**Hand-over after visit: clothing factory, sewing hall refit**

The customer wants overhead power for sewing tables and benches. Tables get moved, so a fixed socket is always in the wrong place. They need a short busway section for the head of a line: feed cable in at one end, next section joined at the other, and a socket box beneath that slides along while live. Joint kits and end caps are separate orders.

**Volume and price:** 20,000 sets a year, middle of the market.

**Electrical**
- Seven poles: three phases, neutral, two lighting circuits, earth. 380 V, 50 Hz, 30 A a pole; 1.5 kA fault current behind their feeder breaker.
- Between rail poles at least 5.5 mm through air and 10 mm over surfaces.
- Box: one GB 1002 10 A outlet and one GB 1003 three-phase 16 A outlet, 16 A a phase in all, each phase fused. Fuses change without undoing a screw.
- Finger-safe (IP20) once the line is joined and closed.
- Earth connects first, and the box cannot go in the wrong way round.

**Use**
- At least 50 mm of travel on this section, past its support. One hand, under 20 N, and it stays where left.
- 50 N downward pull at the outlet face; 100 N on the support.
- Hall up to 35 °C, with lint.

**Fits**
- Steel bracket 2.5 mm thick with a 9 mm slot; height adjustable by at least 12 mm on site.
- Cable 7 × 6 mm², about 17 mm across, through an M32 gland. Their electrician supplies both.
- Within 260 mm long, 75 mm wide and 210 mm from the top of the fixing to the underside of the box. At most 700 g.

**Maker:** an electrical accessories firm with plastics and press shops. Its toolroom builds plain two-plate moulds without side cores, and all wiring is soldered by hand.

## Design

## What the visit note fixes

Three load cases matter: 100 N on the support, 50 N down at the outlet face, and the tap-off's knock against its end stop. The outlet face lies off the rail's centre, so the 50 N also twists the box. Live sliding calls for sprung brushes on bare copper inside an insulating rail with a slot. The slot faces down, so lint does not settle in it.

## Where seven poles go

| Choice | Alternative | Why it loses |
|---|---|---|
| Three strips on each side wall, earth under the roof | All seven in one row under the roof | At the least gap, 7 × 6.3 + 6 × 5.5 = 77 mm, over the 75 mm width before any wall |
| | All seven on one wall | The same 77 mm stands upright and adds over 30 mm to a 190 mm stack; the limit is 210 |
| Brushes staggered along the rail | Brushes head-on | Strip faces are 32.5 mm apart; two 19.5 mm brushes do not fit |
| PVC profile | Metal trunking | Needs an insulator for every pole and an earth bond, and weighs more |
| Hanger in two lapped halves | One-piece strap | From below, its feet and tongues would have to open by 34 mm to pass the 46 mm rail; slid on from an end, the tongues that fix the rail would not pass the slot's walls |
| Fuses drawn through the face | Fuses under a lid | A screwed lid is ruled out, and a snap lid opens live parts to a finger |

The rail is 46 × 60 mm with a 2 mm roof, 3 mm floor and sides, and an 11 mm slot, narrower than a 12 mm test finger. Strips are 6.3 × 1.5 mm at 15 mm pitch: 30 / 9.45 = 3.2 A/mm². The carrier is 96 mm long, so 50 mm of travel needs 146 mm of rail. I make it 151 mm.

## Keeping contact while sliding

The tap-off uses five poles: three phases, neutral and earth. The lighting poles run past it.

Each brush is 4 mm thick and passes between claws 5.2 mm apart. At joints it rides over screw heads 1 mm high. A ramp 1.2 mm deep would no longer cover them once more than 0.2 mm had worn off, so both ramps are 4.2 mm deep and keep 1.2 mm after 3 mm of wear. The flat face between them is about 5.5 × 4 = 22 mm², or 0.73 A/mm² at 16 A. The spring has 0.45 mm wire, 4 mm outside diameter and 12 coils, about 0.67 N/mm. Pressed 6.5 mm it gives 4.3 N; after 3 mm of wear, 2.3 N.

The front brushes sit at 0 and −38 mm along the carrier, the back ones at −30 and −8. Both pairs add up to −38 and use the same two heights, so the side forces cancel without twisting the carrier.

The earth brush leads by 30 mm, so it makes first and breaks last. One slot flange is 3 mm higher than the other, and the carrier's skids match. Turned round, the low skid hits the high flange.

Four 14 mm wheels roll on the rail's floor. Their hubs are blind, which keeps the steel axles covered next to the strips.

## Hanging and feeding

An M8 bolt suits the 9 mm slot. It runs in a nut welded under the hanger's inner half and gives 15.7 mm of height setting. The strap is 20 × 1.5 mm. With 50 N at the tip of one foot, 50 × 15.75 / 7.5 = 105 MPa. A tongue on each foot enters a hole in the slot's flange and fixes the rail lengthwise.

The feed cover splits down the middle, so it closes round wired terminals and needs no side cores. A comb between strip ends and lug barrels anchors the strips. The cover's floor stops the tap-off, and pegs pass the knock into the rail.

## The socket box

A block carries seven contacts in separate wells and four fuse holders. The fourth fuse, 10 A, follows L1's 16 A fuse and guards the single-phase outlet. Each fuse sits in a small drawer in a shaft 7.7 mm wide, too narrow for a finger.

Five brush leads are clamped where they enter the neck, so a pull in the box does not reach the brushes. Box and carrier travel together, so sliding flexes only the short leads behind the brushes.

I estimate the air inside at about 90 °C at full load in a 35 °C hall. That sets PC for the case, PBT for the block and silicone for the wire.

## Pieces and how they are made

| Piece | Material | Process | What it asks of the shape |
|---|---|---|---|
| Housing | PVC | extruded, sawn, drilled | one section, walls of 2 to 3 mm |
| Strips, 7 | copper ETP | pierced and cropped from flat | slots at least one thickness from the edges |
| Cover halves | ABS V0 | injection moulded | everything open toward the split |
| Hanger halves | steel DC01 | die-bent, powder coated | holes clear of bends |
| Carrier halves | PA6-GF30 V0 | injection moulded | pockets along the pull |
| Box, face plate | PC V0 | injection moulded | 2 mm walls, draft |
| Block, fuse drawers | PBT-GF30 V0 | injection moulded | wells and forks along the pull |
| Brushes, 5 | sintered bronze | pressed and sintered | one outline, cups from the punches |
| Springs, 5 | stainless steel 304 | coiled | 20.5 mm free, 14 mm fitted |
| Contacts, 7 | phosphor bronze | progressive die, tinned | bend radii of at least two thicknesses |
| Wheels, 4 | acetal | injection moulded | blind bore |
| Axles, 2 | steel C10C | cut, pointed, knurled, zinc plated | stock 3 mm wire |

At 20,000 sets a year, moulds and dies are justified throughout, and no mould needs a side core. Bought parts are the M8 bolt, nuts and washers, weld nut, M3 and 2.9 mm screws, ring lugs, 5 × 20 mm 500 V fuses, their holders, a blind M32 grommet and 1.5 mm² silicone wire.

## Order of assembly

1. Slide the strips into the housing and bolt on the lugs.
2. Close the cover halves round housing and grommet.
3. Lap the hanger halves round the housing; fit bolt, washers and nuts.
4. Solder leads to the brushes. Lay brushes, springs and leads in the front carrier half, screw on the back half, then fit axles and wheels.
5. Press contacts and fuse holders into the block and solder the fuse links.
6. Lay carrier and block in a nest, solder the leads and the earth link, and press them into the block's forks.
7. Fit box, neck screws, face plate and fuses.
8. Slide the tap-off in at the open end and test.

## Check against the visit note

| Target | Verdict |
|---|---|
| Seven poles, 30 A | Seven fitted; temperature rise to be tested. At the screw slots the copper narrows to 4.65 mm², 6.5 A/mm², where lug or joint bar shares the current |
| 5.5 mm air, 10 mm surface | Air met: 8 mm between feed terminals, 8.7 mm between strips. Surface met as drawn: at 13.5 mm pitch it would be only about 9 mm from strip to strip across the rail's two cut ends, and from brush to brush along the carrier's split. The 15 mm pitch gives 9 + 1.5 = 10.5 mm at the rail's ends and 15 − 4.6 = 10.4 mm at the split, of which tolerances may take 0.4 mm at most; round the claws it is over 20 mm |
| 1.5 kA fault | To be tested |
| Outlets, 16 A, each phase fused | Laid out to both patterns; shutters missed in the single-phase one; plug grip to be tested. Heating points to a miss: 90 °C inside is 55 K over the hall, socket terminals may rise 45 K, and fuses carry less when hot. Fuses with less loss or a larger box must come first. Both outlets share L1's 16 A |
| Fuse change without a screw | Met: each drawer pulls out by its grip |
| IP20 | Met by size once joined and capped: 11 mm slot, 7.7 mm shafts |
| Earth first, one way in | Met: 30 mm lead, 3 mm flange step |
| 50 mm travel past the support | Met: 55.7 mm from the stop to where the carrier's tail reaches the open end |
| Under 20 N, stays put | To be tested; 5 × 4.3 × 0.2 = 4.3 N from the brushes |
| 50 N at outlet face | To be tested. Neck screws see 50 × 21.5 / 6.5 / 2 = 83 N each; a 2 mm rail floor would reach roughly 38 MPa under a wheel, high for PVC. Floor and side walls are therefore 3 mm, 38 × (2/3)² = 17 MPa, at a cost of about 30 g |
| 100 N on support | Met for a central load, 105 MPa in the foot against DC01's least yield of 140. A load over 10 mm off centre, the box's pull too, tips the rail on its 20 mm feet unless the joint holds it, by 0.5 mm in 20 or about 1.4°, until the ledges under the feet catch it; the load on those ledges has to be worked out with the joint kit |
| 35 °C, lint | Heating points to a miss, as for the outlets; only the cable entry is sealed, so a run in lint has to show whether the slot needs rubber sealing lips |
| 9 mm slot, 12 mm height | Met: M8, 15.7 mm; the 2.5 mm bracket enters a 3.1 mm gap |
| M32 gland | Met: 32.3 mm hole |
| 260 × 75 × 210 mm | Met: 229 × 66 × 190 mm |
| 700 g | 675 g as drawn; about 680 g with shutters, to be weighed once they are in |
| Middle price | Not costed; about 12 minutes of hand wiring a set is the risk, to be priced before release |

These weak spots stay open, each with what it still needs:

- The brush leads lie ahead of the fuses. Only the feeder breaker protects them, and it must let through less than about 22,000 A²s, which heats 1.5 mm² of copper from 90 °C to the 160 °C that soldered ends may reach; 1.5 kA for 10 ms is 22,500. The customer must give the breaker's let-through.
- Each side brush's spring ends behind 2 mm of nylon, opposite another pole's strip. That wall must pass a voltage test or be thickened.
- The outlets have no shutters or switch. The single-phase one must get sprung shutters over live and neutral, as such outlets usually have; their room above the contacts has to be worked out. The model below doesn't have them, and it can't be released until they are in.
- The end tabs are bare until joined or capped, so the tap-off goes in and out only with the line dead. The customer has yet to agree to that.
- The deep ramps leave a new brush only about a quarter of its length as flat face. Its heating has to be tested, and so has its ride over the screw heads of a joint.
- A new brush means opening the box, pulling off pressed-on wheels to part the carrier, and soldering. Ask the customer who would do it; brush life has to be tested.

design.py (build123d, millimetres) builds the pieces and their assembly, and ends with product, the parts list, where each made piece names the folder of its shop programs. Its other words: bodies: what moves as one, the first standing still; joins: how the copies of a body hold; joints: a tree, each at 0 in the pose drawn; after: joints that move first; holds_by: the pair that keeps a setting, or hand, or load; stops: copies that meet at the end of a range; couples: gears, screws, belts and cables; followers: pushed along until they touch; springs: their two ends; order: each copy with the way it comes from, and how far; show: about six seconds of the product at work; stands: false if it is held, hung or bolted down; mounted: what a wall, door or bench holds; comes_out: pulls right out; along: threaded on before the wire is fixed; carries: the load of its use; yearly: how many are made in a year; spec: the ratings, loads, sizes and flows of such a product; tools: tool points with their payload; harnesses: wires and cables with their ends, holds and runs, cut to length. Part 1 of 2:

FILE: design.py
"""Seven-pole busway section with hanger, feed cover and sliding socket tap-off."""
import math

from build123d import *


DRAFT, CORE_DRAFT = 1, 0.6

# Housing: x runs from its open end, heights from its underside
RAIL_L, RAIL_W, RAIL_H, RAIL_R, RAIL_WALL = 151, 46, 60, 3, 2  # the far end lies in the cover's collar
BASE_WALL = 3  # floor and sides, which carry the wheels
SLOT, LIP_DROP, LIP_REACH, CHANNEL = 11, 6, 13.5, 2  # slot narrower than a finger; side channels take the hanger's feet
KEY_H = 3  # one slot flange is higher, so that the tap-off enters one way only
RIB, RIB_R, BACK_RIB, CLAW_T, CLAW_GAP, GROOVE_PLAY, CLAW_PLAY = 1.5, 0.3, 1.4, 1, 5.2, 0.2, 0.3  # inner ribs

# Strips: L1, L2, lighting at the front; L3, N, lighting at the back; earth under the roof
STRIP_W, STRIP_T, STRIP_DEPTH, LEVELS = 6.3, 1.5, 5.75, (45, 30, 15)  # the pitch keeps 10 over surfaces at the cut ends
TAB, EYE_L, EYE_W, EYE_IN = 12.5, 6, 3.2, 4.8  # slots for M3 joint and feed screws
# Sections butt tab to tab over joint bars; the brushes ride over screw heads 1 high, and the skids bridge the housings
STRIP_Y, STRIP_Z, EYE_X = RAIL_W / 2 - BASE_WALL + RAIL_WALL - STRIP_DEPTH, RAIL_H - STRIP_DEPTH, TAB - EYE_IN
LUG_D, LUG_T, LUG_NECK, BARREL_D, BARREL_BORE, BARREL_L = 7, 1, 7.6, 5.6, 3.6, 7  # feed lugs
CONE_T, SMALL_WASHER_T, SMALL_NUT_H = 0.6, 0.5, 2.4  # DIN 6796 conical washers are drawn pressed flat

# Hanger, with an M8 bolt for a 9 mm slot in the support
HANGER_X, HANGER_TOP, STRAP_W, STRAP_T, STRAP_R = 73.5, 88, 20, 1.5, 1.5
LAP, FLANGE_H, FLANGE_R = 11, 7, 0.8
FOOT_Y, BOLT_SLOT = 5.8, (11, 9)  # feet, and a slot that lets the halves close on the housing
TONGUE_W, TONGUE_L = 3, 2.2  # each foot ends in a tongue in a hole of the slot's flange: the line's fixed point
WELD_FLATS, WELD_H, WELD_PILOT, WELD_PILOT_H = 14, 6.5, 10.5, 0.9  # DIN 929 M8 weld nut under the top
BOLT_D, BOLT_PITCH, BOLT_L, BOLT_RISE, CLAMP_NUT_RISE, NUT_H, WASHER_T = 8, 1.25, 45, 36, 22.5, 6.8, 1.6
LOCK_D, LOCK_BORE, LOCK_T = 12.7, 8.2, 2  # the split washer is drawn pressed flat
HEIGHT_SET = CLAMP_NUT_RISE - NUT_H  # the bolt screws down until the two nuts meet

# Feed cover: x from its middle
COVER_X, COVER_L, COVER_WALL, COVER_PLAY, SIDE_PLAY = 176, 81, 1.8, 0.45, 0.2
BULGE_L, BULGE_Y, BULGE_TOP, SHOULDER_R, BELLY_R, BULGE_EDGE = 50, 33, 75, 22, 12, 4.5
EAR_T, EAR_R, EAR_X, EAR_Z, EAR_PAD_D, EAR_PAD_H, M3_HOLE = 2.5, 9, 33, 68.5, 8, 0.8, 3.4
PEG_X, PEG_Z, PEG_HOLE, PEG_PLAY = 144, 8, 3.8, 0.25  # pegs in the housing's sides take the tap-off's knock
PEG_HOLES = [(PEG_X, PEG_Z), (HANGER_X, -STRAP_T / 2)]  # for these and for the hanger's tongues
LOW_EAR_Z, LOW_EAR_R = -7.5, 5.5  # a third screw shuts the lower seam
EARS = [(-EAR_X, EAR_Z), (EAR_X, EAR_Z), (EAR_X, LOW_EAR_Z)]
STOP_X = RAIL_L + 0.7  # edge of the floor, clear of the housing's sawn end
COMB_X, COMB_T, COMB_NOTCH, COMB_PLAY = RAIL_L + TAB + 1.3 - COVER_X, 1.4, 5, 0.5  # a comb between strip ends and lug barrels anchors the strips
BARRIER_X, BARRIER_L, BARRIER_T, BARRIER_Y = COMB_X - 4.3, 17, 1.2, 6  # barriers between the poles
HALF_PITCH = (LEVELS[0] - LEVELS[1]) / 2
BARRIERS = [LEVELS[2] - HALF_PITCH, *[z + HALF_PITCH for z in LEVELS], STRIP_Z + 9]
END_RECESS, GLAND_HOLE = 1.5, 32.3  # end wall with a hole for an M32 gland, which grips a 7 x 6 mm2 cable
GROMMET_D, GROMMET_BORE, GROMMET_LIP = 36, 27, 1.5

# Brushes and their springs
BRUSH_W, BRUSH_T, BRUSH_L, BRUSH_HEEL, BRUSH_PITCH = 20, 4, 19.5, 23, 30
BRUSH_R, BRUSH_OUT, BRUSH_PLAY, SEAT_DEPTH, SPRING_ROOM, SPRING_WELL = 0.3, 3, 0.3, 5, 4.6, 4.5
RAMP_ANGLE, RAMP = 30, BRUSH_OUT + 1.2  # deeper than a free brush stands out, with all play; after 3 of wear it still covers a joint's screw heads
LEAD_HOLE, LEAD_X, LEAD_DEPTH, LEAD_WAY = 1.8, 7, BRUSH_L - 3, 3.6  # the lead's strands pass through the heel
CUP_D, CUP_DEPTH, CUP_DRAFT = 2.9, 1, 6  # a cup in each face: one grips the insulation, in the other the strands are spread and soldered flush
SPRING_D, SPRING_WIRE, SPRING_COILS, SPRING_FREE = 4, 0.45, 12, 20.5

# Carrier: x from its middle, heights as on the housing; +x enters the rail first
CARRIER_L, CARRIER_Y, CARRIER_LOW, CARRIER_WALL, POCKET_WALL, POCKET_R, NOSE = 88, 5, -4, 2, 1.4, 1, 2
NECK_L, NECK_LOW, NECK_MOUTH, MOUTH_R, NECK_SCREW = 32, -18, (17.6, 7.5), 1.5, (12, -14.5)
GUIDE_PLAY, LEAD_IN, LEAD_IN_RUN = 0.3, 1, 3  # skids over the slot's flanges; guides under the roof, astride the earth strip's claws
ROOM_Y = STRIP_W / 2 + GROOVE_PLAY + RIB + GUIDE_PLAY
BODY_Y, CARRIER_TOP, GUIDE_TOP = ROOM_Y + CARRIER_WALL, STRIP_Z - NOSE, RAIL_H - RAIL_WALL - GUIDE_PLAY
FRONT_SKID, BACK_SKID = BASE_WALL + GUIDE_PLAY, BASE_WALL + KEY_H + GUIDE_PLAY  # turned round, the low skid meets the high flange
CARRIER_SCREWS = [(-36, LEVELS[1] + HALF_PITCH), (-7, LEVELS[1] + HALF_PITCH), (20.8, 20)]
SCREW_BLOCK, SPIGOT_D, SPIGOT_H, SPIGOT_TIP, SPIGOT_PLAY = (8.4, 8), 6, 4.5, 0.6, 0.2  # spigots line the halves up before the springs bear, and sleeve the screws
WHEEL_D, WHEEL_T, WHEEL_RIM, WHEEL_HUB, WHEEL_X, WHEEL_Y = 14, 5.8, 1.8, 6.5, 34, 8.2
AXLE_D, AXLE_L, AXLE_PLAY, AXLE_GRIP, AXLE_TIP = 3, 25, 0.2, 0.1, 0.3
AXLE_SEAT = AXLE_L / 2 - WHEEL_Y  # knurled, in a blind hub that keeps the steel away from the strips
BOSS_D, PILOT, SCREW_HOLE, HEAD_ROOM = 6.2, 2.4, 3.2, 6  # for 2.9 thread-forming screws
AXLE_Z, SLEEVE_Y = BASE_WALL + WHEEL_D / 2, STRIP_Y - NOSE
SHOULDER = NOSE + CARRIER_WALL + BRUSH_OUT
SPRING_SEAT = STRIP_Y + SLEEVE_Y - CARRIER_WALL
SPRING_L = SPRING_SEAT - BRUSH_L + SEAT_DEPTH
BRUSH_IN = STRIP_Y + ROOM_Y - BRUSH_L
EARTH_X = BRUSH_PITCH  # a pitch ahead of all the others: earth makes first and breaks last
TAIL = BRUSH_PITCH / 2 - LEAD_X  # the lower brushes trail by this, in a tail of the carrier, so that the upper leads drop straight past them
FRONT_BRUSHES = [(0, LEVELS[0]), (-BRUSH_PITCH - TAIL, LEVELS[1])]  # L1, L2; staggered so that the four side springs balance
BACK_BRUSHES = [(-BRUSH_PITCH, LEVELS[0]), (-TAIL, LEVELS[1])]  # L3, N
POCKET = (BRUSH_HEEL + 2 * BRUSH_PLAY, BRUSH_T + 2 * BRUSH_PLAY)  # at the rim; draft takes half of the play
EARTH_Y = (BRUSH_T + BRUSH_PLAY) / 2
# The earth lead swings across its brush in a bay as high as the stroke, then turns down to the neck
BAY_Y, BAY_R, BAY_ROOM = SLEEVE_Y - POCKET_WALL, 1.5, 2
BAY_X, BAY_LOW, BAY_TOP = EARTH_X + LEAD_X + BAY_ROOM, STRIP_Z - LEAD_DEPTH - BRUSH_IN - BAY_ROOM, STRIP_Z - LEAD_DEPTH + BRUSH_OUT + BAY_ROOM
BAY = [(BAY_X, BAY_LOW), (BAY_X, BAY_TOP), (19, BAY_TOP), (6.5, 27), (6.5, 12), (16, 12), (16, 24), (27, BAY_LOW)]

# Socket box, about its middle
TAP_X, BOX_L, BOX_W, BOX_H, BOX_R, BOX_EDGE, BOX_WALL, BOX_GAP = 95.5, 94, 33, 54, 4, 3, 2, 7
FACE_SCREW, FACE_PLAY, TUBE_WALL, TUBE_FLOOR, BOX_RIB, LEDGE_X, LEDGE_Z = (39.5, 19.5), 0.2, 1.3, 1.5, 1.2, 38, (-10, 4)
RAIL_Z, BOX_Z, FACE_Y = BOX_H + BOX_GAP, -BOX_GAP - BOX_H / 2, BOX_W / 2 - BOX_WALL
CORNERS = [(x * FACE_SCREW[0], z * FACE_SCREW[1]) for z in (1, -1) for x in (-1, 1)]

# Outlets as seen from the back: across, up, turn of each blade; the contact's tag lies to the blade's top
SINGLE_X, THREE_X, OUTLET_Z, SPLAY, BLADE_R = -27, 25, -3, 30, 7.9
SPLAY_X, SPLAY_Z = BLADE_R * math.cos(math.radians(SPLAY)), -BLADE_R * math.sin(math.radians(SPLAY))
# GB 1002, 250 V 10 A: L and N lie square to their radius, and close up away from the earth pin
SINGLE = {"E1": (0, 10.3, 0), "L": (SPLAY_X, SPLAY_Z, 180 - SPLAY), "N": (-SPLAY_X, SPLAY_Z, SPLAY)}
THREE = {"E3": (0, 7.5, 0), "L1": (-8.75, 0, 0), "L2": (0, -10, 90), "L3": (8.75, 0, 0)}  # GB 1003, 440 V 16 A
SINGLE_SLOT, THREE_SLOT = (2, 7.3), (2.3, 8.9)
BLADES = {name: (middle + u, OUTLET_Z + v, turn)
          for middle, outlet in ((SINGLE_X, SINGLE), (THREE_X, THREE)) for name, (u, v, turn) in outlet.items()}

# Socket contacts, which begin 10 under the face and close to 0.2, and their block
CLIP_W, CLIP_T, CLIP_R, CLIP_BASE, CLIP_LEG, CLIP_LEAN, CLIP_TIP, CLIP_FLARE = 7, 0.5, 1, 6.6, 10.4, 17, 2.5, 30
TAG_Y, TAG_R, TAG_W, TAG_L, TAG_TIP = 5.4, 1.5, 3.2, 7.3, 0.5
TAG_EYE, TAG_EYE_Z = (3.4, 1.7), -4.4  # one or two leads are hooked through the eye, then soldered
EYE_SEATS = [TAG_EYE_Z + side * (TAG_EYE[0] - TAG_EYE[1]) / 2 for side in (1, -1)]
TAG_SLOT = (TAG_W - 0.05, 1.8)  # the tag's edges bite into the block
WELL, WELL_SHIFT, WELL_WALL, WELL_FLOOR, KEEPER = (7, 10.6), 0.85, 1.2, -6, (1.3, 7, 7.9)
BLOCK, BLOCK_T, WELL_TIE, TIE_RISE, LEAD_NOTCH = (88.6, 48.6), 2, (15, 2), 4.2, 1.8
FACE_SEAT = WELL_FLOOR + TUBE_FLOOR

# Fuses between the outlets, IEC 60127 5 x 20: 16 A in each phase, and 10 A after L1's for the single-phase outlet
FUSE_D, FUSE_L, FUSE_CAP, FUSE_RISE, FUSE_X, FUSE_TOP, FUSE_PITCH = 5.2, 20, 5, 7.5, (SINGLE_X + THREE_X) / 2, 11, 10
FUSES = {name: (FUSE_X, FUSE_TOP - n * FUSE_PITCH) for n, name in enumerate(("L", "L1", "L3", "L2"))}
HOLDER, HOLDER_ROOM, HOLDER_TAG, HOLDER_TAG_X, HOLDER_SLOT = (23, 9.4, 12.5), (21, 7.7, 11), (0.5, TAG_W), 9.5, (1, TAG_W)
FUSE_WAY, SHAFT_END = (21.4, 7.7), WELL_FLOOR + HOLDER[2] + FACE_PLAY  # each fuse is drawn through the face, by a shaft narrower than a finger
RING_D, RING_BORE, RING_L, STEM_T, LID, GRIP, GRIP_GAP = 7.3, 5.3, 8, 1.6, (21, 7.3, 1.5), (4.4, 1.3), 1.5

# Wiring of the tap-off: one extra-fine-stranded wire, 3 across, that is limp enough to leave the brushes free
WIRE, TAP_AMPS, OUTLET_AMPS = "1.5 mm2 silicone 600 V", 16, 10
PHASES = ("L1", "L2", "L3")
COLOURS = {"L1": "yellow", "L2": "green", "L3": "red", "N": "blue", "PE": "green-yellow"}  # as in Chinese switchgear; in the order of the brushes
WIRE_GRIP, LANE, CLAMP_L, CLAMP_Z, CLAMP_PLAY = 2.8, 3.8, 21, CARRIER_LOW + CARRIER_WALL / 2, 0.3  # a slotted clamp in the carrier's floor grips the five leads
LANES = {net: (n - 2) * LANE for n, net in enumerate(("L2", "L3", "N", "L1", "PE"))}  # in this order no lead crosses another
RIBBON, NEAR_LAYER, FAR_LAYER = 3.1, -9.7, -12.9  # the leads lie side by side on the block's back; where wires cross, a fork holds one over the other
FORK, FORK_R = (5.6, 2), 0.5  # forks on the block's back grip the long wires and prop the block; the box's floor closes them
FORKS = {"L2": (-3.5, -11, -70), "N": (19, -5, -5), "L3": (-23, -6, 160), "L": (34, 11, -85), "PE": (-8.5, 6, 180)}  # x, z, heading


def frontward(y):
    """Sketch plane at y that looks to the front."""
    return Plane.XZ.offset(-y)


def backward(y):
    """Sketch plane at y that looks to the back."""
    return Plane((0, y, 0), x_dir=(-1, 0, 0), z_dir=(0, 1, 0))


def pair(x, z):
    return [(-x, z), (x, z)]


def blade_places(names=BLADES):
    return [Location(BLADES[name][:2], BLADES[name][2]) for name in names]


def bores(y, places, diameter, depth):
    """Cored holes that run from y toward the front."""
    with BuildPart() as pins:
        with BuildSketch(frontward(y)):
            with Locations(places):
                Circle(diameter / 2)
        extrude(amount=depth, taper=CORE_DRAFT)
    return pins.part


def housing_section():
    room = STRIP_DEPTH - RAIL_WALL
    up = (Align.CENTER, Align.MIN)
    with BuildSketch() as holder:  # two claws, and a rib that backs the strip against the brush
        with Locations((0, -CLAW_PLAY - CLAW_T)):
            Rectangle(STRIP_W + 2 * GROOVE_PLAY + 2 * RIB, CLAW_T + CLAW_PLAY + room, align=up)
            Rectangle(CLAW_GAP, CLAW_T, align=up, mode=Mode.SUBTRACT)
        with Locations((0, -CLAW_PLAY)):
            Rectangle(STRIP_W + 2 * GROOVE_PLAY, CLAW_PLAY + room, align=up, mode=Mode.SUBTRACT)
        with Locations((0, STRIP_T)):
            Rectangle(BACK_RIB, room - STRIP_T, align=up)
    with BuildSketch() as section:
        RectangleRounded(RAIL_W, RAIL_H, RAIL_R, align=up)
        with Locations((0, BASE_WALL)):
            RectangleRounded(RAIL_W - 2 * BASE_WALL, RAIL_H - BASE_WALL - RAIL_WALL, RAIL_R - RAIL_WALL, align=up, mode=Mode.SUBTRACT)
        with Locations((0, -LIP_DROP)):
            Rectangle(2 * LIP_REACH, LIP_DROP - CHANNEL, align=up)
            Rectangle(SLOT + 2 * RAIL_WALL, LIP_DROP, align=up)
            Rectangle(SLOT, LIP_DROP + BASE_WALL, align=up, mode=Mode.SUBTRACT)
        with Locations(pair((SLOT / 2 + RAIL_WALL + LIP_REACH - RIB) / 2, -LIP_DROP)):  # the lips are hollow, for an even wall
            Rectangle(LIP_REACH - RIB - SLOT / 2 - RAIL_WALL, LIP_DROP - CHANNEL - RAIL_WALL, align=up, mode=Mode.SUBTRACT)
        with Locations((SLOT / 2 + RAIL_WALL / 2, BASE_WALL)):
            Rectangle(RAIL_WALL, KEY_H, align=up)
        with Locations((0, STRIP_Z), *[Location((side * STRIP_Y, z), -90 * side) for side in (-1, 1) for z in LEVELS]):
            add(holder.sketch)
        rounded = [v.center() for v in section.edges().filter_by(GeomType.CIRCLE).vertices()]
        fillet([v for v in section.vertices() if v.center() not in rounded], RIB_R)
    return section.sketch


def make_housing():
    with BuildPart() as housing:
        extrude(Plane.YZ * housing_section(), RAIL_L, dir=(1, 0, 0))
        with Locations(Plane.XZ), Locations(PEG_HOLES):
            Hole(PEG_HOLE / 2)
    return housing.part


def make_strip():
    with BuildPart() as strip:
        with BuildSketch():
            with Locations((RAIL_L / 2, 0)):
                Rectangle(RAIL_L + 2 * TAB, STRIP_W)
            with Locations((-EYE_X, 0), (RAIL_L + EYE_X, 0)):
                SlotOverall(EYE_L, EYE_W, mode=Mode.SUBTRACT)
        extrude(amount=STRIP_T)
    return strip.part


def strap_line(side, top):
    """Middle line of a hanger half: foot, leg and top."""
    y, low, high = side * (RAIL_W + STRAP_T) / 2, -STRAP_T / 2, top - STRAP_T / 2
    return [(side * FOOT_Y, low), (y, low), (y, high), (-side * LAP, high)]


def flange_line():
    """Middle line across the outer half's top and its two flanges."""
    x, high = STRAP_W / 2 + FLANGE_R + STRAP_T / 2, HANGER_TOP - STRAP_T / 2
    return [(-x, HANGER_TOP - FLANGE_H), (-x, high), (x, high), (x, HANGER_TOP - FLANGE_H)]


def clip_line():
    """Middle line of a socket contact, from one flared tip to the other."""
    foot = Vector(CLIP_BASE / 2, CLIP_T / 2)
    throat = foot + Vector(0, CLIP_LEG).rotate(Axis.Z, CLIP_LEAN)
    tip = throat + Vector(0, CLIP_TIP).rotate(Axis.Z, -CLIP_FLARE)
    return [(-p.X, p.Y) for p in (tip, throat, foot)] + [(p.X, p.Y) for p in (foot, throat, tip)]


def tag_line():
    """Middle line of a socket contact's tag, from the base down through the block."""
    return [(0, CLIP_T / 2), (TAG_Y, CLIP_T / 2), (TAG_Y, -TAG_L)]


def bent(plane, line, thickness, radius, width):
    """A strip of sheet bent along a middle line."""
    with BuildPart() as strip:
        with BuildSketch(plane):
            with BuildLine():
                FilletPolyline(line, radius=radius + thickness / 2)
            trace(line_width=thickness)
        extrude(amount=width / 2, both=True)
    return strip.part


def hanger_strap(side, top):
    with BuildPart() as strap:
        add(bent(Plane.YZ, strap_line(side, top), STRAP_T, STRAP_R, STRAP_W))
        with BuildSketch():  # the foot's end is cut back on both sides of the tongue
            Rectangle(STRAP_W, 2 * (FOOT_Y + TONGUE_L))
            Rectangle(TONGUE_W, RAIL_W, mode=Mode.SUBTRACT)
        extrude(amount=-STRAP_T, mode=Mode.SUBTRACT)
    return strap.part


def make_hanger_outer():
    with BuildPart() as half:
        add(hanger_strap(1, HANGER_TOP))
        add(bent(Plane.XZ, flange_line(), STRAP_T, FLANGE_R, 2 * LAP))
        with BuildSketch(Plane.XY.offset(HANGER_TOP)):
            SlotOverall(*BOLT_SLOT, rotation=90)
        extrude(amount=-STRAP_T, mode=Mode.SUBTRACT)
    return half.part


def make_hanger_inner():
    top = HANGER_TOP - STRAP_T
    with BuildPart() as half:
        add(hanger_strap(-1, top))
        with Locations((0, 0, top)):
            Hole(WELD_PILOT / 2, STRAP_T)
    return half.part


def cover_bulge(inset):
    low, high = -COVER_PLAY - COVER_WALL + inset, BULGE_TOP - inset
    with BuildPart() as bulge:
        with BuildSketch(Plane.XZ):
            with Locations((0, (low + high) / 2)):
                Rectangle(BULGE_L - 2 * inset, high - low)
        extrude(amount=BULGE_Y - inset, taper=CORE_DRAFT)
        for end, radius in ((-1, SHOULDER_R), (0, BELLY_R)):
            fillet(bulge.edges().filter_by(Axis.X).group_by(Axis.Y)[0].sort_by(Axis.Z)[end], radius - inset)
        ends = bulge.faces().sort_by(Axis.X)
        fillet([e for e in ends[0].edges() + ends[-1].edges() if e.center().Y < -1], BULGE_EDGE - inset)
    return bulge.part


def cover_collar(inset, start, end):
    proud = COVER_WALL - inset
    with BuildPart() as collar:
        with BuildSketch(Plane.XZ):
            with Locations(((start + end) / 2, RAIL_H / 2)):
                Rectangle(end - start, RAIL_H + 2 * (COVER_PLAY + proud))
        extrude(amount=RAIL_W / 2 + SIDE_PLAY + proud, taper=CORE_DRAFT)
        fillet(collar.edges().filter_by(Axis.X).group_by(Axis.Y)[0], RAIL_R + proud)
    return collar.part


def cover_notch():
    """The floor clears the slot's lips; the notch's end stops the tap-off."""
    with BuildPart() as notch:
        with BuildSketch(Plane.XZ):
            with Locations((STOP_X - COVER_X, 0)):
                Rectangle(COVER_L, 2 * LIP_DROP, align=(Align.MAX, Align.CENTER))
        extrude(amount=LIP_REACH + COVER_PLAY, taper=CORE_DRAFT)
    return notch.part


def cover_comb():
    lug_top, down = STRIP_T + LUG_T + COMB_PLAY, (Align.CENTER, Align.MAX)
    with BuildPart() as comb:
        with BuildSketch(Plane.XZ):
            with Locations((COMB_X, BULGE_TOP)):
                Rectangle(COMB_T, BULGE_TOP + LIP_DROP, align=down)
        extrude(amount=BULGE_Y, taper=-CORE_DRAFT)
        for top, height, depth in [(LEVELS[0] + HALF_PITCH, RAIL_H, STRIP_Y - CLAW_PLAY), (STRIP_Z + lug_top, RAIL_H, COMB_NOTCH / 2),
                                   *[(z + COMB_NOTCH / 2, COMB_NOTCH, STRIP_Y + lug_top) for z in LEVELS]]:
            with BuildSketch(Plane.XZ):  # the middle is open, and notches pass the lugs' necks
                with Locations((COMB_X, top)):
                    Rectangle(BARRIER_L, height, align=down)
            extrude(amount=depth, taper=CORE_DRAFT, mode=Mode.SUBTRACT)
        with BuildSketch(frontward(-BARRIER_Y)):
            with Locations([(BARRIER_X, z) for z in BARRIERS]):
                Rectangle(BARRIER_L, BARRIER_T)
        extrude(amount=BULGE_Y, taper=-CORE_DRAFT)
        add(cover_bulge(COVER_WALL / 4), mode=Mode.INTERSECT)
    return comb.part


def make_cover_front():
    end = COVER_L / 2
    with BuildPart() as cover:
        add(cover_collar(0, -end, end))
        with BuildSketch(Plane.XZ) as ears:
            with Locations((0, RAIL_H)):
                Rectangle(COVER_L, BULGE_TOP - RAIL_H, align=(Align.CENTER, Align.MIN))
            fillet(ears.vertices().group_by(Axis.Y)[-1], EAR_R)
            with Locations((EAR_X, LOW_EAR_Z - LOW_EAR_R)):
                RectangleRounded(2 * LOW_EAR_R, 4 * LOW_EAR_R, EAR_PAD_D / 2, align=(Align.CENTER, Align.MIN))
        extrude(amount=EAR_T, taper=CORE_DRAFT)
        add(cover_bulge(0))
        with BuildSketch(frontward(-EAR_T)):
            with Locations(EARS):
                Circle(EAR_PAD_D / 2)
        extrude(amount=EAR_PAD_H)
        add(cover_bulge(COVER_WALL), mode=Mode.SUBTRACT)
        add(cover_collar(COVER_WALL, -COVER_L, end - END_RECESS - COVER_WALL), mode=Mode.SUBTRACT)
        add(cover_collar(COVER_WALL, end - END_RECESS, COVER_L), mode=Mode.SUBTRACT)
        add(cover_notch(), mode=Mode.SUBTRACT)
        add(cover_comb())
        with Locations(frontward(-EAR_T - EAR_PAD_H)), Locations(EARS):
            Hole(M3_HOLE / 2)
        with BuildSketch(Plane.YZ):
            with Locations((0, RAIL_H / 2)):
                Circle(GLAND_HOLE / 2)
        extrude(amount=end, mode=Mode.SUBTRACT)
        with BuildSketch(backward(-RAIL_W / 2 - SIDE_PLAY)):
            with Locations((COVER_X - PEG_X, PEG_Z)):
                Circle((PEG_HOLE - PEG_PLAY) / 2)
        extrude(amount=RAIL_WALL + SIDE_PLAY)
    return cover.part


def make_cover_back():
    return mirror(make_cover_front(), Plane.XZ)


def make_brush():
    """The rubbing face lies on z = 0. The leading ramp climbs the strip's end, and both climb the screw heads of a joint."""
    down, edge, slope = (Align.CENTER, Align.MAX), BRUSH_W / 2, math.tan(math.radians(RAMP_ANGLE))
    with BuildPart() as brush:
        with BuildSketch(Plane.XZ) as outline:
            Polygon((edge, -SHOULDER), (edge, -RAMP), (edge - RAMP / slope, 0),
                    (RAMP / slope - edge, 0), (-edge, -RAMP), (-edge, -SHOULDER), align=None)
            with Locations((0, -SHOULDER)):
                Rectangle(BRUSH_HEEL, BRUSH_L - SHOULDER, align=down)
            with Locations((0, SEAT_DEPTH - BRUSH_L)):
                Rectangle(SPRING_ROOM, SEAT_DEPTH, align=down, mode=Mode.SUBTRACT)
            fillet(outline.vertices(), BRUSH_R)
            with Locations((LEAD_X, -LEAD_DEPTH)):
                Circle(LEAD_HOLE / 2, mode=Mode.SUBTRACT)
        extrude(amount=BRUSH_T / 2, both=True)
        with BuildSketch(frontward(BRUSH_T / 2)):
            with Locations((LEAD_X, -LEAD_DEPTH)):
                Circle(CUP_D / 2)
        cup = extrude(amount=CUP_DEPTH, taper=CUP_DRAFT, mode=Mode.SUBTRACT)
        mirror(cup, Plane.XZ, mode=Mode.SUBTRACT)
    return brush.part


def make_brush_spring():
    with BuildPart() as spring:
        with BuildSketch():
            Circle(SPRING_D / 2)
            Circle(SPRING_D / 2 - SPRING_WIRE, mode=Mode.SUBTRACT)
        extrude(amount=SPRING_L)
    return spring.part


def carrier_outline(inset, top):
    with BuildSketch() as outline:
        for x, length, low in ((-TAIL / 2, CARRIER_L + TAIL, CARRIER_LOW), (0, NECK_L, NECK_LOW)):
            with Locations((x, low + inset)):
                Rectangle(length - 2 * inset, top - low - 2 * inset, align=(Align.CENTER, Align.MIN))
    return outline.sketch


def carrier_blank():
    outline = carrier_outline(0, GUIDE_TOP)
    with BuildPart() as blank:
        with BuildSketch(Plane.XZ) as side:
            add(outline)
            chamfer(side.vertices().group_by(Axis.Y)[-1], CARRIER_WALL)
        extrude(amount=BODY_Y, taper=CORE_DRAFT)
    return blank.part


def runway(start, level, entry):
    """What is cut away from start up to a guiding face, with a lead-in at each end; entry is that of the leading end."""
    tail, end = -CARRIER_L / 2 - TAIL, CARRIER_L / 2
    with BuildSketch() as way:
        Polygon((tail, start), (end, start), (end, level + entry), (end - LEAD_IN_RUN * entry, level),
                (tail + LEAD_IN_RUN * LEAD_IN, level), (tail, level + LEAD_IN), align=None)
    return way.sketch


def under_skid(level):
    """A skid lifts the carrier's nose by as much as the earth brush can press it down."""
    return runway(NECK_LOW, level, BRUSH_OUT)


def guide_channel():
    floor = Plane((0, 0, CARRIER_TOP), x_dir=(1, 0, 0), z_dir=(0, -math.tan(math.radians(CORE_DRAFT)), -1))
    with BuildPart() as channel:
        extrude(floor * runway(-ROOM_Y, ROOM_Y, LEAD_IN), CARRIER_TOP - RAIL_H)
    return channel.part


def earth_pocket(grow):
    """Room of the earth brush and of its spring below."""
    top = CARRIER_TOP - CARRIER_WALL
    with BuildSketch() as pocket:
        for width, depth in ((POCKET[0], BRUSH_L + BRUSH_IN), (SPRING_ROOM, SPRING_SEAT)):
            with Locations((EARTH_X, STRIP_Z - depth - grow)):
                Rectangle(width + 2 * grow, top - STRIP_Z + depth + 2 * grow, align=(Align.CENTER, Align.MIN))
    return pocket.sketch


def lead_bay(grow):
    with BuildSketch() as bay:
        Polygon(*BAY, align=None)
        fillet(bay.vertices(), BAY_R)
        if grow:
            offset(amount=grow)
    return bay.sketch


def wire_slots(places):
    """Round-bottomed slots that pinch a wire which lies along each place's z; they open toward its y."""
    with BuildPart() as slots:
        with BuildSketch(*places):
            with Locations((0, WIRE_GRIP / 2)):
                SlotOverall(2 * WIRE_GRIP, WIRE_GRIP, rotation=90)
        extrude(amount=CARRIER_WALL, both=True)
    return slots.part


def carrier_half(brushes, springs, skid):
    """A tray with its rim on y = 0: sleeves for its own two brushes, wells for the springs of the opposite two."""
    sleeve = [size + 2 * POCKET_WALL for size in POCKET]
    blank, channel, step = carrier_blank(), guide_channel(), under_skid(skid)
    duct, sill = carrier_outline(CARRIER_WALL, AXLE_Z + BOSS_D), under_skid(skid + CARRIER_WALL)
    earth, earth_walls = earth_pocket(0), earth_pocket(POCKET_WALL)
    with BuildPart() as half:
        add(blank)
        add(channel, mode=Mode.SUBTRACT)
        extrude(frontward(-CARRIER_Y) * step, BODY_Y, mode=Mode.SUBTRACT)
        extrude(Plane.XZ * duct, CARRIER_Y - CARRIER_WALL, mode=Mode.SUBTRACT)
        with BuildSketch(Plane.XZ):  # room for the leads
            with Locations((-TAIL / 2, 0)):
                Rectangle(CARRIER_L + TAIL - 2 * CARRIER_WALL, CARRIER_TOP - CARRIER_WALL, align=(Align.CENTER, Align.MIN))
            add(sill, mode=Mode.SUBTRACT)
        extrude(amount=ROOM_Y, taper=CORE_DRAFT, mode=Mode.SUBTRACT)
        with BuildSketch(Plane.XZ):  # walls of the pockets, and bosses
            add(earth_walls)
            with Locations(brushes + springs):
                RectangleRounded(*sleeve, POCKET_R)
            with Locations(CARRIER_SCREWS):
                Rectangle(*SCREW_BLOCK)
            with Locations(pair(WHEEL_X, AXLE_Z)):
                Circle(BOSS_D / 2)
        extrude(amount=ROOM_Y, taper=-CORE_DRAFT)
        with BuildSketch(Plane.XZ):
            with Locations(pair(*NECK_SCREW)):
                Circle(BOSS_D / 2)
            with Locations((0, CLAMP_Z)):  # the floor runs on across the neck: it clamps the leads, and keeps brush dust out of the box
                Rectangle(NECK_L, CARRIER_WALL)
        extrude(amount=CARRIER_Y - CARRIER_WALL)
        with BuildSketch(frontward(-BODY_Y)):
            with Locations(brushes):
                Rectangle(*sleeve)
            with Locations(springs):
                Circle(SPRING_WELL / 2 + POCKET_WALL)
        extrude(amount=SLEEVE_Y - BODY_Y, taper=CORE_DRAFT)
        with BuildSketch(frontward(-BODY_Y)):  # axle bearings
            with Locations(pair(WHEEL_X, AXLE_Z)):
                Circle(BOSS_D / 2)
        extrude(amount=WHEEL_Y - AXLE_PLAY - BODY_Y)
        with BuildSketch(Plane.XZ):
            with Locations(brushes):
                Rectangle(*POCKET)
            with Locations(springs):
                Circle(SPRING_WELL / 2)
        extrude(amount=SLEEVE_Y - CARRIER_WALL, taper=CORE_DRAFT, mode=Mode.SUBTRACT)
        with BuildSketch(Plane.XZ):  # heels of the opposite brushes, and slots in which the leads follow the whole stroke
            with Locations(springs):
                Rectangle(*POCKET)
            with Locations([(x + LEAD_X, z - POCKET[1] / 2) for x, z in brushes + springs]):
                Rectangle(LEAD_WAY, 3 * POCKET_WALL)
        extrude(amount=ROOM_Y, taper=CORE_DRAFT, mode=Mode.SUBTRACT)
        with BuildSketch(Plane.XZ):  # windows that pass a brush's nose and stop its heel
            with Locations(brushes):
                Rectangle(BRUSH_W + 2 * BRUSH_PLAY, POCKET[1])
        extrude(amount=SLEEVE_Y, taper=CORE_DRAFT, mode=Mode.SUBTRACT)
        with BuildSketch(Plane.XZ):  # the earth brush's pocket and window
            add(earth)
            with Locations((EARTH_X, CARRIER_TOP)):
                Rectangle(BRUSH_W + BRUSH_PLAY, 3 * CARRIER_WALL)
        extrude(amount=EARTH_Y, mode=Mode.SUBTRACT)
        extrude(frontward(-EARTH_Y - CARRIER_WALL) * earth, BODY_Y, mode=Mode.SUBTRACT)  # its floor is cored from outside
        with Locations(Plane.XZ):
            with Locations(pair(WHEEL_X, AXLE_Z)):
                Hole((AXLE_D + AXLE_PLAY) / 2)
            with Locations(pair(*NECK_SCREW)):
                Hole(SCREW_HOLE / 2)
    return half.part


def make_carrier_front():
    bay, bay_walls = lead_bay(0), lead_bay(POCKET_WALL)
    with BuildPart() as half:
        add(carrier_half(FRONT_BRUSHES, BACK_BRUSHES, FRONT_SKID))
        with BuildSketch(Plane.XZ):
            with Locations(CARRIER_SCREWS):
                Circle(SPIGOT_D / 2)
        extrude(amount=-SPIGOT_H, taper=DRAFT)
        chamfer(half.edges().group_by(Axis.Y)[-1], SPIGOT_TIP)
        add(bores(SPIGOT_H, CARRIER_SCREWS, PILOT, SPIGOT_H + ROOM_Y), mode=Mode.SUBTRACT)
        extrude(frontward(-EARTH_Y - CARRIER_WALL) * bay_walls, SLEEVE_Y - EARTH_Y - CARRIER_WALL, taper=CORE_DRAFT)
        extrude(Plane.XZ * bay, BAY_Y, taper=CORE_DRAFT, mode=Mode.SUBTRACT)
        with BuildSketch(Plane.XZ):  # the clamp's teeth keep the leads in their lanes while the back half goes on
            with Locations((0, CLAMP_Z)):
                Rectangle(CLAMP_L, CARRIER_WALL)
        extrude(amount=CLAMP_PLAY - WIRE_GRIP / 2)
        add(wire_slots([Pos(x, 0, CLAMP_Z) for x in LANES.values()]), mode=Mode.SUBTRACT)
        with BuildSketch(Plane.XZ):  # the leads leave the neck under a rounded edge, toward the room behind the contact block
            with Locations((0, NECK_LOW + CARRIER_WALL)):
                Rectangle(*NECK_MOUTH, align=(Align.CENTER, Align.MIN))
        extrude(amount=CARRIER_Y, mode=Mode.SUBTRACT)
        fillet(half.edges().sort_by_distance((0, CARRIER_WALL - CARRIER_Y, NECK_LOW + CARRIER_WALL + NECK_MOUTH[1]))[0], MOUTH_R)
    return half.part


def make_carrier_back():
    with BuildPart() as half:
        add(carrier_half(BACK_BRUSHES, FRONT_BRUSHES, BACK_SKID))
        with BuildSketch(Plane.XZ):  # the clamp's jaw clears the teeth and presses on the leads
            with Locations((0, CLAMP_Z)):
                Rectangle(CLAMP_L + 2 * CLAMP_PLAY, CARRIER_WALL)
        extrude(amount=WIRE_GRIP / 2, mode=Mode.SUBTRACT)
        add(bores(0, CARRIER_SCREWS, SPIGOT_D + SPIGOT_PLAY, SPIGOT_H + SPIGOT_PLAY), mode=Mode.SUBTRACT)
        with Locations(Plane.XZ), Locations(CARRIER_SCREWS):
            Hole(SCREW_HOLE / 2)
    return mirror(half.part, Plane.XZ)


def make_wheel():
    with BuildPart() as wheel:
        with BuildSketch():
            Circle(WHEEL_D / 2)
        extrude(amount=WHEEL_T)
        with BuildSketch():
            Circle((AXLE_D - AXLE_GRIP) / 2)
        extrude(amount=AXLE_SEAT, mode=Mode.SUBTRACT)
        with BuildSketch(Plane.XY.offset(WHEEL_T)):
            Circle(WHEEL_D / 2 - WHEEL_RIM)
            Circle(WHEEL_HUB / 2, mode=Mode.SUBTRACT)
        extrude(amount=-WHEEL_T / 2, mode=Mode.SUBTRACT)
    return wheel.part


def make_axle():
    with BuildPart() as axle:
        Cylinder(AXLE_D / 2, AXLE_L, align=(Align.CENTER, Align.CENTER, Align.MIN))
        chamfer(axle.edges().filter_by(GeomType.CIRCLE), AXLE_TIP)
    return axle.part


def box_body(inset):
    with BuildPart() as body:
        with BuildSketch(frontward(BOX_W / 2)):
            RectangleRounded(BOX_L - 2 * inset, BOX_H - 2 * inset, BOX_R - inset)
        extrude(amount=BOX_W - inset, taper=DRAFT)
        fillet(body.faces().sort_by(Axis.Y)[0].edges(), BOX_EDGE - inset)
    return body.part


def neck_notch():
    with BuildPart() as notch:
        with BuildSketch(frontward(BOX_W / 2)):
            with Locations((0, BOX_H / 2)):
                Rectangle(NECK_L + 6 * FACE_PLAY, 3 * BOX_WALL)
        extrude(amount=BOX_W / 2 + CARRIER_Y, taper=DRAFT)
    return notch.part


def make_box():
    floor, block, necks = -FACE_Y, WELL_FLOOR - BLOCK_T, pair(NECK_SCREW[0], NECK_SCREW[1] - BOX_Z)
    with BuildPart() as box:
        add(box_body(0))
        add(box_body(BOX_WALL), mode=Mode.SUBTRACT)
        with BuildSketch(backward(floor - BOX_WALL / 4)):  # ribs that tie the neck's bosses to the top wall
            with Locations(necks):
                Rectangle(BOX_RIB, BOX_H / 2 - necks[0][1] - 0.75 * BOX_WALL, align=(Align.CENTER, Align.MIN))
        extrude(amount=-CARRIER_Y - floor, taper=CORE_DRAFT)
        with BuildSketch(backward(floor - BOX_WALL / 4)):  # ledges under the block's ends
            end = BOX_L / 2 - 0.75 * BOX_WALL
            with Locations([place for z in LEDGE_Z for place in pair((LEDGE_X + end) / 2, z)]):
                Rectangle(end - LEDGE_X, BOX_RIB)
        extrude(amount=block - floor + BOX_WALL / 4, taper=CORE_DRAFT)
        for places, top in ((necks, -CARRIER_Y), (CORNERS, block)):
            with BuildSketch(backward(floor)):
                with Locations(places):
                    Circle(BOSS_D / 2)
            extrude(amount=top - floor, taper=CORE_DRAFT)
            add(bores(top, places, PILOT, top - floor + BOX_WALL / 4), mode=Mode.SUBTRACT)
        add(neck_notch(), mode=Mode.SUBTRACT)
    return box.part


def face_openings():
    """Blade slots, which flare toward the plug, shafts for the fuses, and counterbores."""
    with BuildPart() as openings:
        with BuildSketch(backward(FACE_Y)):
            for outlet, slot in ((SINGLE, SINGLE_SLOT), (THREE, THREE_SLOT)):
                with Locations(blade_places(outlet)):
                    Rectangle(*slot)
        extrude(amount=BOX_WALL, taper=-3 * DRAFT)
        with BuildSketch(backward(SHAFT_END)):
            with Locations(*FUSES.values()):
                Rectangle(*FUSE_WAY)
        extrude(amount=BOX_W / 2 - SHAFT_END, taper=-CORE_DRAFT)
        add(bores(BOX_W / 2, CORNERS, HEAD_ROOM + 2 * FACE_PLAY, BOX_W / 2 - FACE_SEAT))
    return openings.part


def make_face_plate():
    edge = BOX_WALL + FACE_PLAY
    with BuildPart() as plate:
        with BuildSketch(backward(FACE_Y)):
            RectangleRounded(BOX_L - 2 * edge, BOX_H - 2 * edge, BOX_R - edge)
        extrude(amount=BOX_WALL)
        with BuildSketch(frontward(BOX_W / 2)):  # tongue that closes the notch behind the neck
            with Locations((0, BOX_H / 2)):
                Rectangle(NECK_L + 4 * FACE_PLAY, edge + FACE_PLAY, align=(Align.CENTER, Align.MAX))
        extrude(amount=BOX_W / 2 - CARRIER_Y - FACE_PLAY, taper=DRAFT)
        with BuildSketch(frontward(FACE_Y)):  # tubes that sink the screws and clamp the block
            with Locations(CORNERS):
                Circle(HEAD_ROOM / 2 + TUBE_WALL + FACE_PLAY)
        extrude(amount=FACE_Y - WELL_FLOOR, taper=CORE_DRAFT)
        with BuildSketch(backward(FACE_Y)):  # keepers hold each contact down in its well
            with Locations(blade_places()), Locations(pair(THREE_SLOT[0] / 2 + KEEPER[0] / 2, 0)):
                Rectangle(*KEEPER[:2])
        extrude(amount=-KEEPER[2], taper=CORE_DRAFT)
        with BuildSketch(backward(FACE_Y)):  # the shafts' walls keep the fuse holders down
            with Locations(*FUSES.values()):
                Rectangle(*[size + 2 * TUBE_WALL for size in FUSE_WAY])
        extrude(amount=SHAFT_END - FACE_Y, taper=CORE_DRAFT)
        add(face_openings(), mode=Mode.SUBTRACT)
        with Locations(Plane.XZ), Locations(CORNERS):
            Hole(SCREW_HOLE / 2)
    return plate.part


def make_contact_block():
    """A plate that the face screws clamp, with a well for each contact, slots that grip the tags, and forks for the wires."""
    height = FACE_Y - WELL_FLOOR - FACE_PLAY
    ease = 2 * height * math.tan(math.radians(CORE_DRAFT))
    wells = [place * Pos(0, WELL_SHIFT) for place in blade_places()]
    forks = [Location((x, z), turn + 90) for x, z, turn in FORKS.values()]
    with BuildPart() as block:
        with BuildSketch(backward(WELL_FLOOR)):
            RectangleRounded(*BLOCK, BLOCK_T)
            with Locations((0, NECK_LOW - BOX_Z - FACE_PLAY)):
                RectangleRounded(NECK_L + BLOCK_T, BOX_H, BLOCK_T / 2, align=(Align.CENTER, Align.MIN), mode=Mode.SUBTRACT)
                SlotOverall(NECK_MOUTH[0], 2 * LEAD_NOTCH, mode=Mode.SUBTRACT)  # room for the leads' bend out of the neck
            with Locations(CORNERS):
                Circle(SCREW_HOLE / 2, mode=Mode.SUBTRACT)
            with Locations(blade_places()), Locations((0, TAG_Y + CLIP_T / 2 + FACE_PLAY / 4)):
                Rectangle(*TAG_SLOT, align=(Align.CENTER, Align.MAX), mode=Mode.SUBTRACT)
            with Locations(*FUSES.values()), Locations(pair(HOLDER_TAG_X, 0)):
                Rectangle(*HOLDER_SLOT, mode=Mode.SUBTRACT)
        extrude(amount=-BLOCK_T)
        with BuildSketch(backward(WELL_FLOOR)):
            with Locations(wells):
                Rectangle(*[size + 2 * WELL_WALL + ease for size in WELL])
            with Locations((SINGLE_X, OUTLET_Z + TIE_RISE)):  # a web ties the earth well to its neighbours
                Rectangle(*WELL_TIE)
        extrude(amount=height, taper=CORE_DRAFT)
        with BuildSketch(backward(WELL_FLOOR)):
            with Locations(wells):
                Rectangle(WELL[0] - ease, WELL[1] - ease)
        extrude(amount=height, taper=-CORE_DRAFT, mode=Mode.SUBTRACT)
        with BuildSketch(frontward(WELL_FLOOR - BLOCK_T)):
            with Locations(forks):
                RectangleRounded(*FORK, FORK_R)
        extrude(amount=FACE_Y + WELL_FLOOR - BLOCK_T, taper=CORE_DRAFT)
        add(wire_slots([Location(frontward(FAR_LAYER)) * place * Rot(90, 0, 0) for place in forks]), mode=Mode.SUBTRACT)
    return block.part


def make_socket_contact():
    with BuildPart() as contact:
        add(bent(Plane.XZ, clip_line(), CLIP_T, CLIP_R, CLIP_W))
        add(bent(Plane.YZ, tag_line(), CLIP_T, TAG_R, TAG_W))
        chamfer(contact.edges().group_by(Axis.Z)[0].filter_by(Axis.Y), TAG_TIP)
        with BuildSketch(frontward(TAG_Y)):
            with Locations((0, TAG_EYE_Z)):
                SlotOverall(*TAG_EYE, rotation=90)
        extrude(amount=CLIP_T, both=True, mode=Mode.SUBTRACT)
    return contact.part


def make_fuse_drawer():
    """The fuse lies along x in the ring. The grip is flush with the face; a fingernail or a small blade hooks under it."""
    face, down = BOX_W / 2 - WELL_FLOOR - FUSE_RISE, (Align.CENTER, Align.MAX)
    lid = face - GRIP[1] - GRIP_GAP
    with BuildPart() as drawer:
        with BuildSketch(Plane.YZ):
            with Locations((0, face)):
                Rectangle(*GRIP, align=down)
                Rectangle(STEM_T, face - lid, align=down)
            with Locations((0, lid)):
                Rectangle(*LID[1:], align=down)
        extrude(amount=LID[0] / 2, both=True, taper=CORE_DRAFT)
        with BuildSketch(Plane.YZ):
            Circle(RING_D / 2)
            Rectangle(STEM_T, lid - LID[2] / 2, align=(Align.CENTER, Align.MIN))
        extrude(amount=RING_L / 2, both=True, taper=CORE_DRAFT)
        with Locations(Plane.YZ):
            Hole(RING_BORE / 2)
    return drawer.part


# Bought parts
def hexagon(flats, height):
    with BuildPart() as head:
        with BuildSketch():
            RegularPolygon(flats / 2, 6, major_radius=False)
        extrude(amount=height)
        with BuildSketch(Plane.XZ) as blank:
            Rectangle(0.6 * flats, height, align=Align.MIN)
            chamfer(blank.vertices().group_by(Axis.X)[-1], 0.09 * flats)
        revolve(axis=Axis.Z, mode=Mode.INTERSECT)
    return head.part


def ring(outside, bore, height):
    with BuildPart() as part:
        with BuildSketch():
            Circle(outside / 2)
            Circle(bore / 2, mode=Mode.SUBTRACT)
        extrude(amount=height)
    return part.part


def nut(d, flats, height):
    with BuildPart() as part:
        add(hexagon(flats, height))
        Hole(d / 2)
    return part.part


def pan_screw(d, length, head=5.5, height=2.4):
    with BuildPart() as screw:
        Cylinder(head / 2, height, align=(Align.CENTER, Align.CENTER, Align.MIN))
        fillet(screw.edges().sort_by(Axis.Z)[-1], height / 2)
        Cylinder(d / 2, length, align=(Align.CENTER, Align.CENTER, Align.MAX))
        with Locations((0, 0, height)):
            for turn in (0, 90):
                Box(d, d / 4, height, rotation=(0, 0, turn), mode=Mode.SUBTRACT)
    return screw.part


def make_hanger_bolt():
    with BuildPart() as bolt:
        add(hexagon(13, 5.3))
        Cylinder(BOLT_D / 2, BOLT_L, align=(Align.CENTER, Align.CENTER, Align.MAX))
    return bolt.part


def make_weld_nut():
    """The face that is welded lies on z = 0."""
    with BuildPart() as part:
        with Locations((0, 0, WELD_PILOT_H - WELD_H)):
            add(hexagon(WELD_FLATS, WELD_H - WELD_PILOT_H))
        Cylinder(WELD_PILOT / 2 - 0.05, WELD_PILOT_H, align=(Align.CENTER, Align.CENTER, Align.MIN))
        Hole(BOLT_D / 2)
    return part.part


def make_spring_washer():
    with BuildPart() as washer:
        add(ring(LOCK_D, LOCK_BORE, LOCK_T))
        Box(0.4, LOCK_D, 3 * LOCK_T, rotation=(0, 30, 0), align=(Align.CENTER, Align.MIN, Align.CENTER), mode=Mode.SUBTRACT)
    return washer.part


def make_feed_lug():
    with BuildPart() as lug:
        with BuildSketch():
            Circle(LUG_D / 2)
            Rectangle(LUG_NECK + 1, BARREL_BORE, align=(Align.MIN, Align.CENTER))
            Circle(EYE_W / 2, mode=Mode.SUBTRACT)
        extrude(amount=LUG_T)
        with Locations(Location((LUG_NECK, 0, BARREL_D / 2), (0, 90, 0))):
            add(ring(BARREL_D, BARREL_BORE, BARREL_L))
    return lug.part


def make_fuse():
    with BuildPart() as fuse:
        Cylinder(FUSE_D / 2 - 0.2, FUSE_L, rotation=(0, 90, 0))
        with Locations(pair((FUSE_L - FUSE_CAP) / 2, 0)):
            Cylinder(FUSE_D / 2, FUSE_CAP, rotation=(0, 90, 0))
    return fuse.part


def make_fuse_holder():
    """A shroud whose ends stop the fuse, two sprung clips, and two solder tags with eyes."""
    up, down = (Align.CENTER, Align.CENTER, Align.MIN), (Align.CENTER, Align.CENTER, Align.MAX)
    with BuildPart() as holder:
        Box(*HOLDER, align=up)
        with Locations((0, 0, HOLDER[2])):
            Box(*HOLDER_ROOM, align=down, mode=Mode.SUBTRACT)
        with Locations(pair((FUSE_L - FUSE_CAP) / 2, 0)):
            Box(FUSE_CAP, FUSE_D + 0.8, FUSE_RISE + FUSE_D / 2, align=up)
        with Locations((0, 0, FUSE_RISE)):
            Cylinder(FUSE_D / 2, FUSE_L, rotation=(0, 90, 0), mode=Mode.SUBTRACT)
            Box(FUSE_L, FUSE_D - 0.8, FUSE_D, align=up, mode=Mode.SUBTRACT)
        with Locations(pair(HOLDER_TAG_X, 0)):
            Box(*HOLDER_TAG, TAG_L, align=down)
        with BuildSketch(Plane.YZ):
            with Locations((0, TAG_EYE_Z)):
                SlotOverall(*TAG_EYE, rotation=90)
        extrude(amount=HOLDER[0], both=True, mode=Mode.SUBTRACT)
    return holder.part


def make_grommet():
    groove = COVER_WALL - 0.3  # its lips press on the wall
    with BuildPart() as grommet:
        Cylinder(GROMMET_D / 2, groove + 2 * GROMMET_LIP)
        with Locations((0, 0, -groove / 2)):
            add(ring(GROMMET_D, GLAND_HOLE, groove), mode=Mode.SUBTRACT)
        with Locations((0, 0, -GROMMET_LIP)):
            Cylinder(GROMMET_BORE / 2, groove + 2 * GROMMET_LIP, mode=Mode.SUBTRACT)
    return grommet.part

# Places in the product
RAIL = Pos(0, 0, RAIL_Z)
HANGER, COVER, TAP = RAIL * Pos(HANGER_X, 0, 0), RAIL * Pos(COVER_X, 0, 0), RAIL * Pos(TAP_X, 0, 0)
BOX = TAP * Pos(0, 0, BOX_Z)
TO_FRONT, TO_BACK = Rot(90, 0, 0), Rot(-90, 0, 0)
POLES = [*[Pos(0, -STRIP_Y, z) * TO_FRONT for z in LEVELS], *[Pos(0, STRIP_Y, z) * TO_BACK for z in LEVELS], Pos(0, 0, STRIP_Z)]
FEEDS = [RAIL * pole * Pos(RAIL_L + EYE_X, 0, STRIP_T) for pole in POLES]
BRUSH_POLES = list(zip((0, 1, 3, 4, 6), [x for x, _ in FRONT_BRUSHES + BACK_BRUSHES] + [EARTH_X]))  # L1, L2, L3, N, earth
BRUSHES = [TAP * POLES[pole] * Pos(x, 0, 0) for pole, x in BRUSH_POLES]
HEELS = {net: brush * Pos(LEAD_X, 0, -LEAD_DEPTH) * side  # the side leads leave downward, the earth lead to the front
         for net, brush, side in zip(COLOURS, BRUSHES, (TO_FRONT, TO_FRONT, TO_BACK, TO_BACK, TO_FRONT))}
AXLES = [TAP * Pos(x, 0, z) for x, z in pair(WHEEL_X, AXLE_Z)]
CONTACTS = {name: BOX * Location(backward(WELL_FLOOR)) * place for name, place in zip(BLADES, blade_places())}
HOLDERS = {name: BOX * Location(backward(WELL_FLOOR)) * Pos(*place) for name, place in FUSES.items()}
FUSE_PLACES = [place * Pos(0, 0, FUSE_RISE) for place in HOLDERS.values()]
BOLT = HANGER * Pos(0, 0, HANGER_TOP)
COVER_SCREWS = [COVER * Pos(x, 0, z) for x, z in EARS]
END_WALL = COVER * Pos(COVER_L / 2 - END_RECESS - COVER_WALL / 2, 0, RAIL_H / 2) * Rot(0, 90, 0)

if __name__ == "__main__":
    strip, brush, spring, wheel, contact = make_strip(), make_brush(), make_brush_spring(), make_wheel(), make_socket_contact()
    nut8, nut3, lug = nut(BOLT_D, 13, NUT_H), nut(3, 5.5, SMALL_NUT_H), make_feed_lug()
    cone_washer, flat_washer = ring(7, 3.2, CONE_T), ring(7, 3.2, SMALL_WASHER_T)
    feed_screw, cover_screw, short_screw, neck_screw = pan_screw(3, 8), pan_screw(3, 10), pan_screw(2.9, 9.5), pan_screw(2.9, 19)
    axle, fuse, fuse_holder, fuse_drawer = make_axle(), make_fuse(), make_fuse_holder(), make_fuse_drawer()
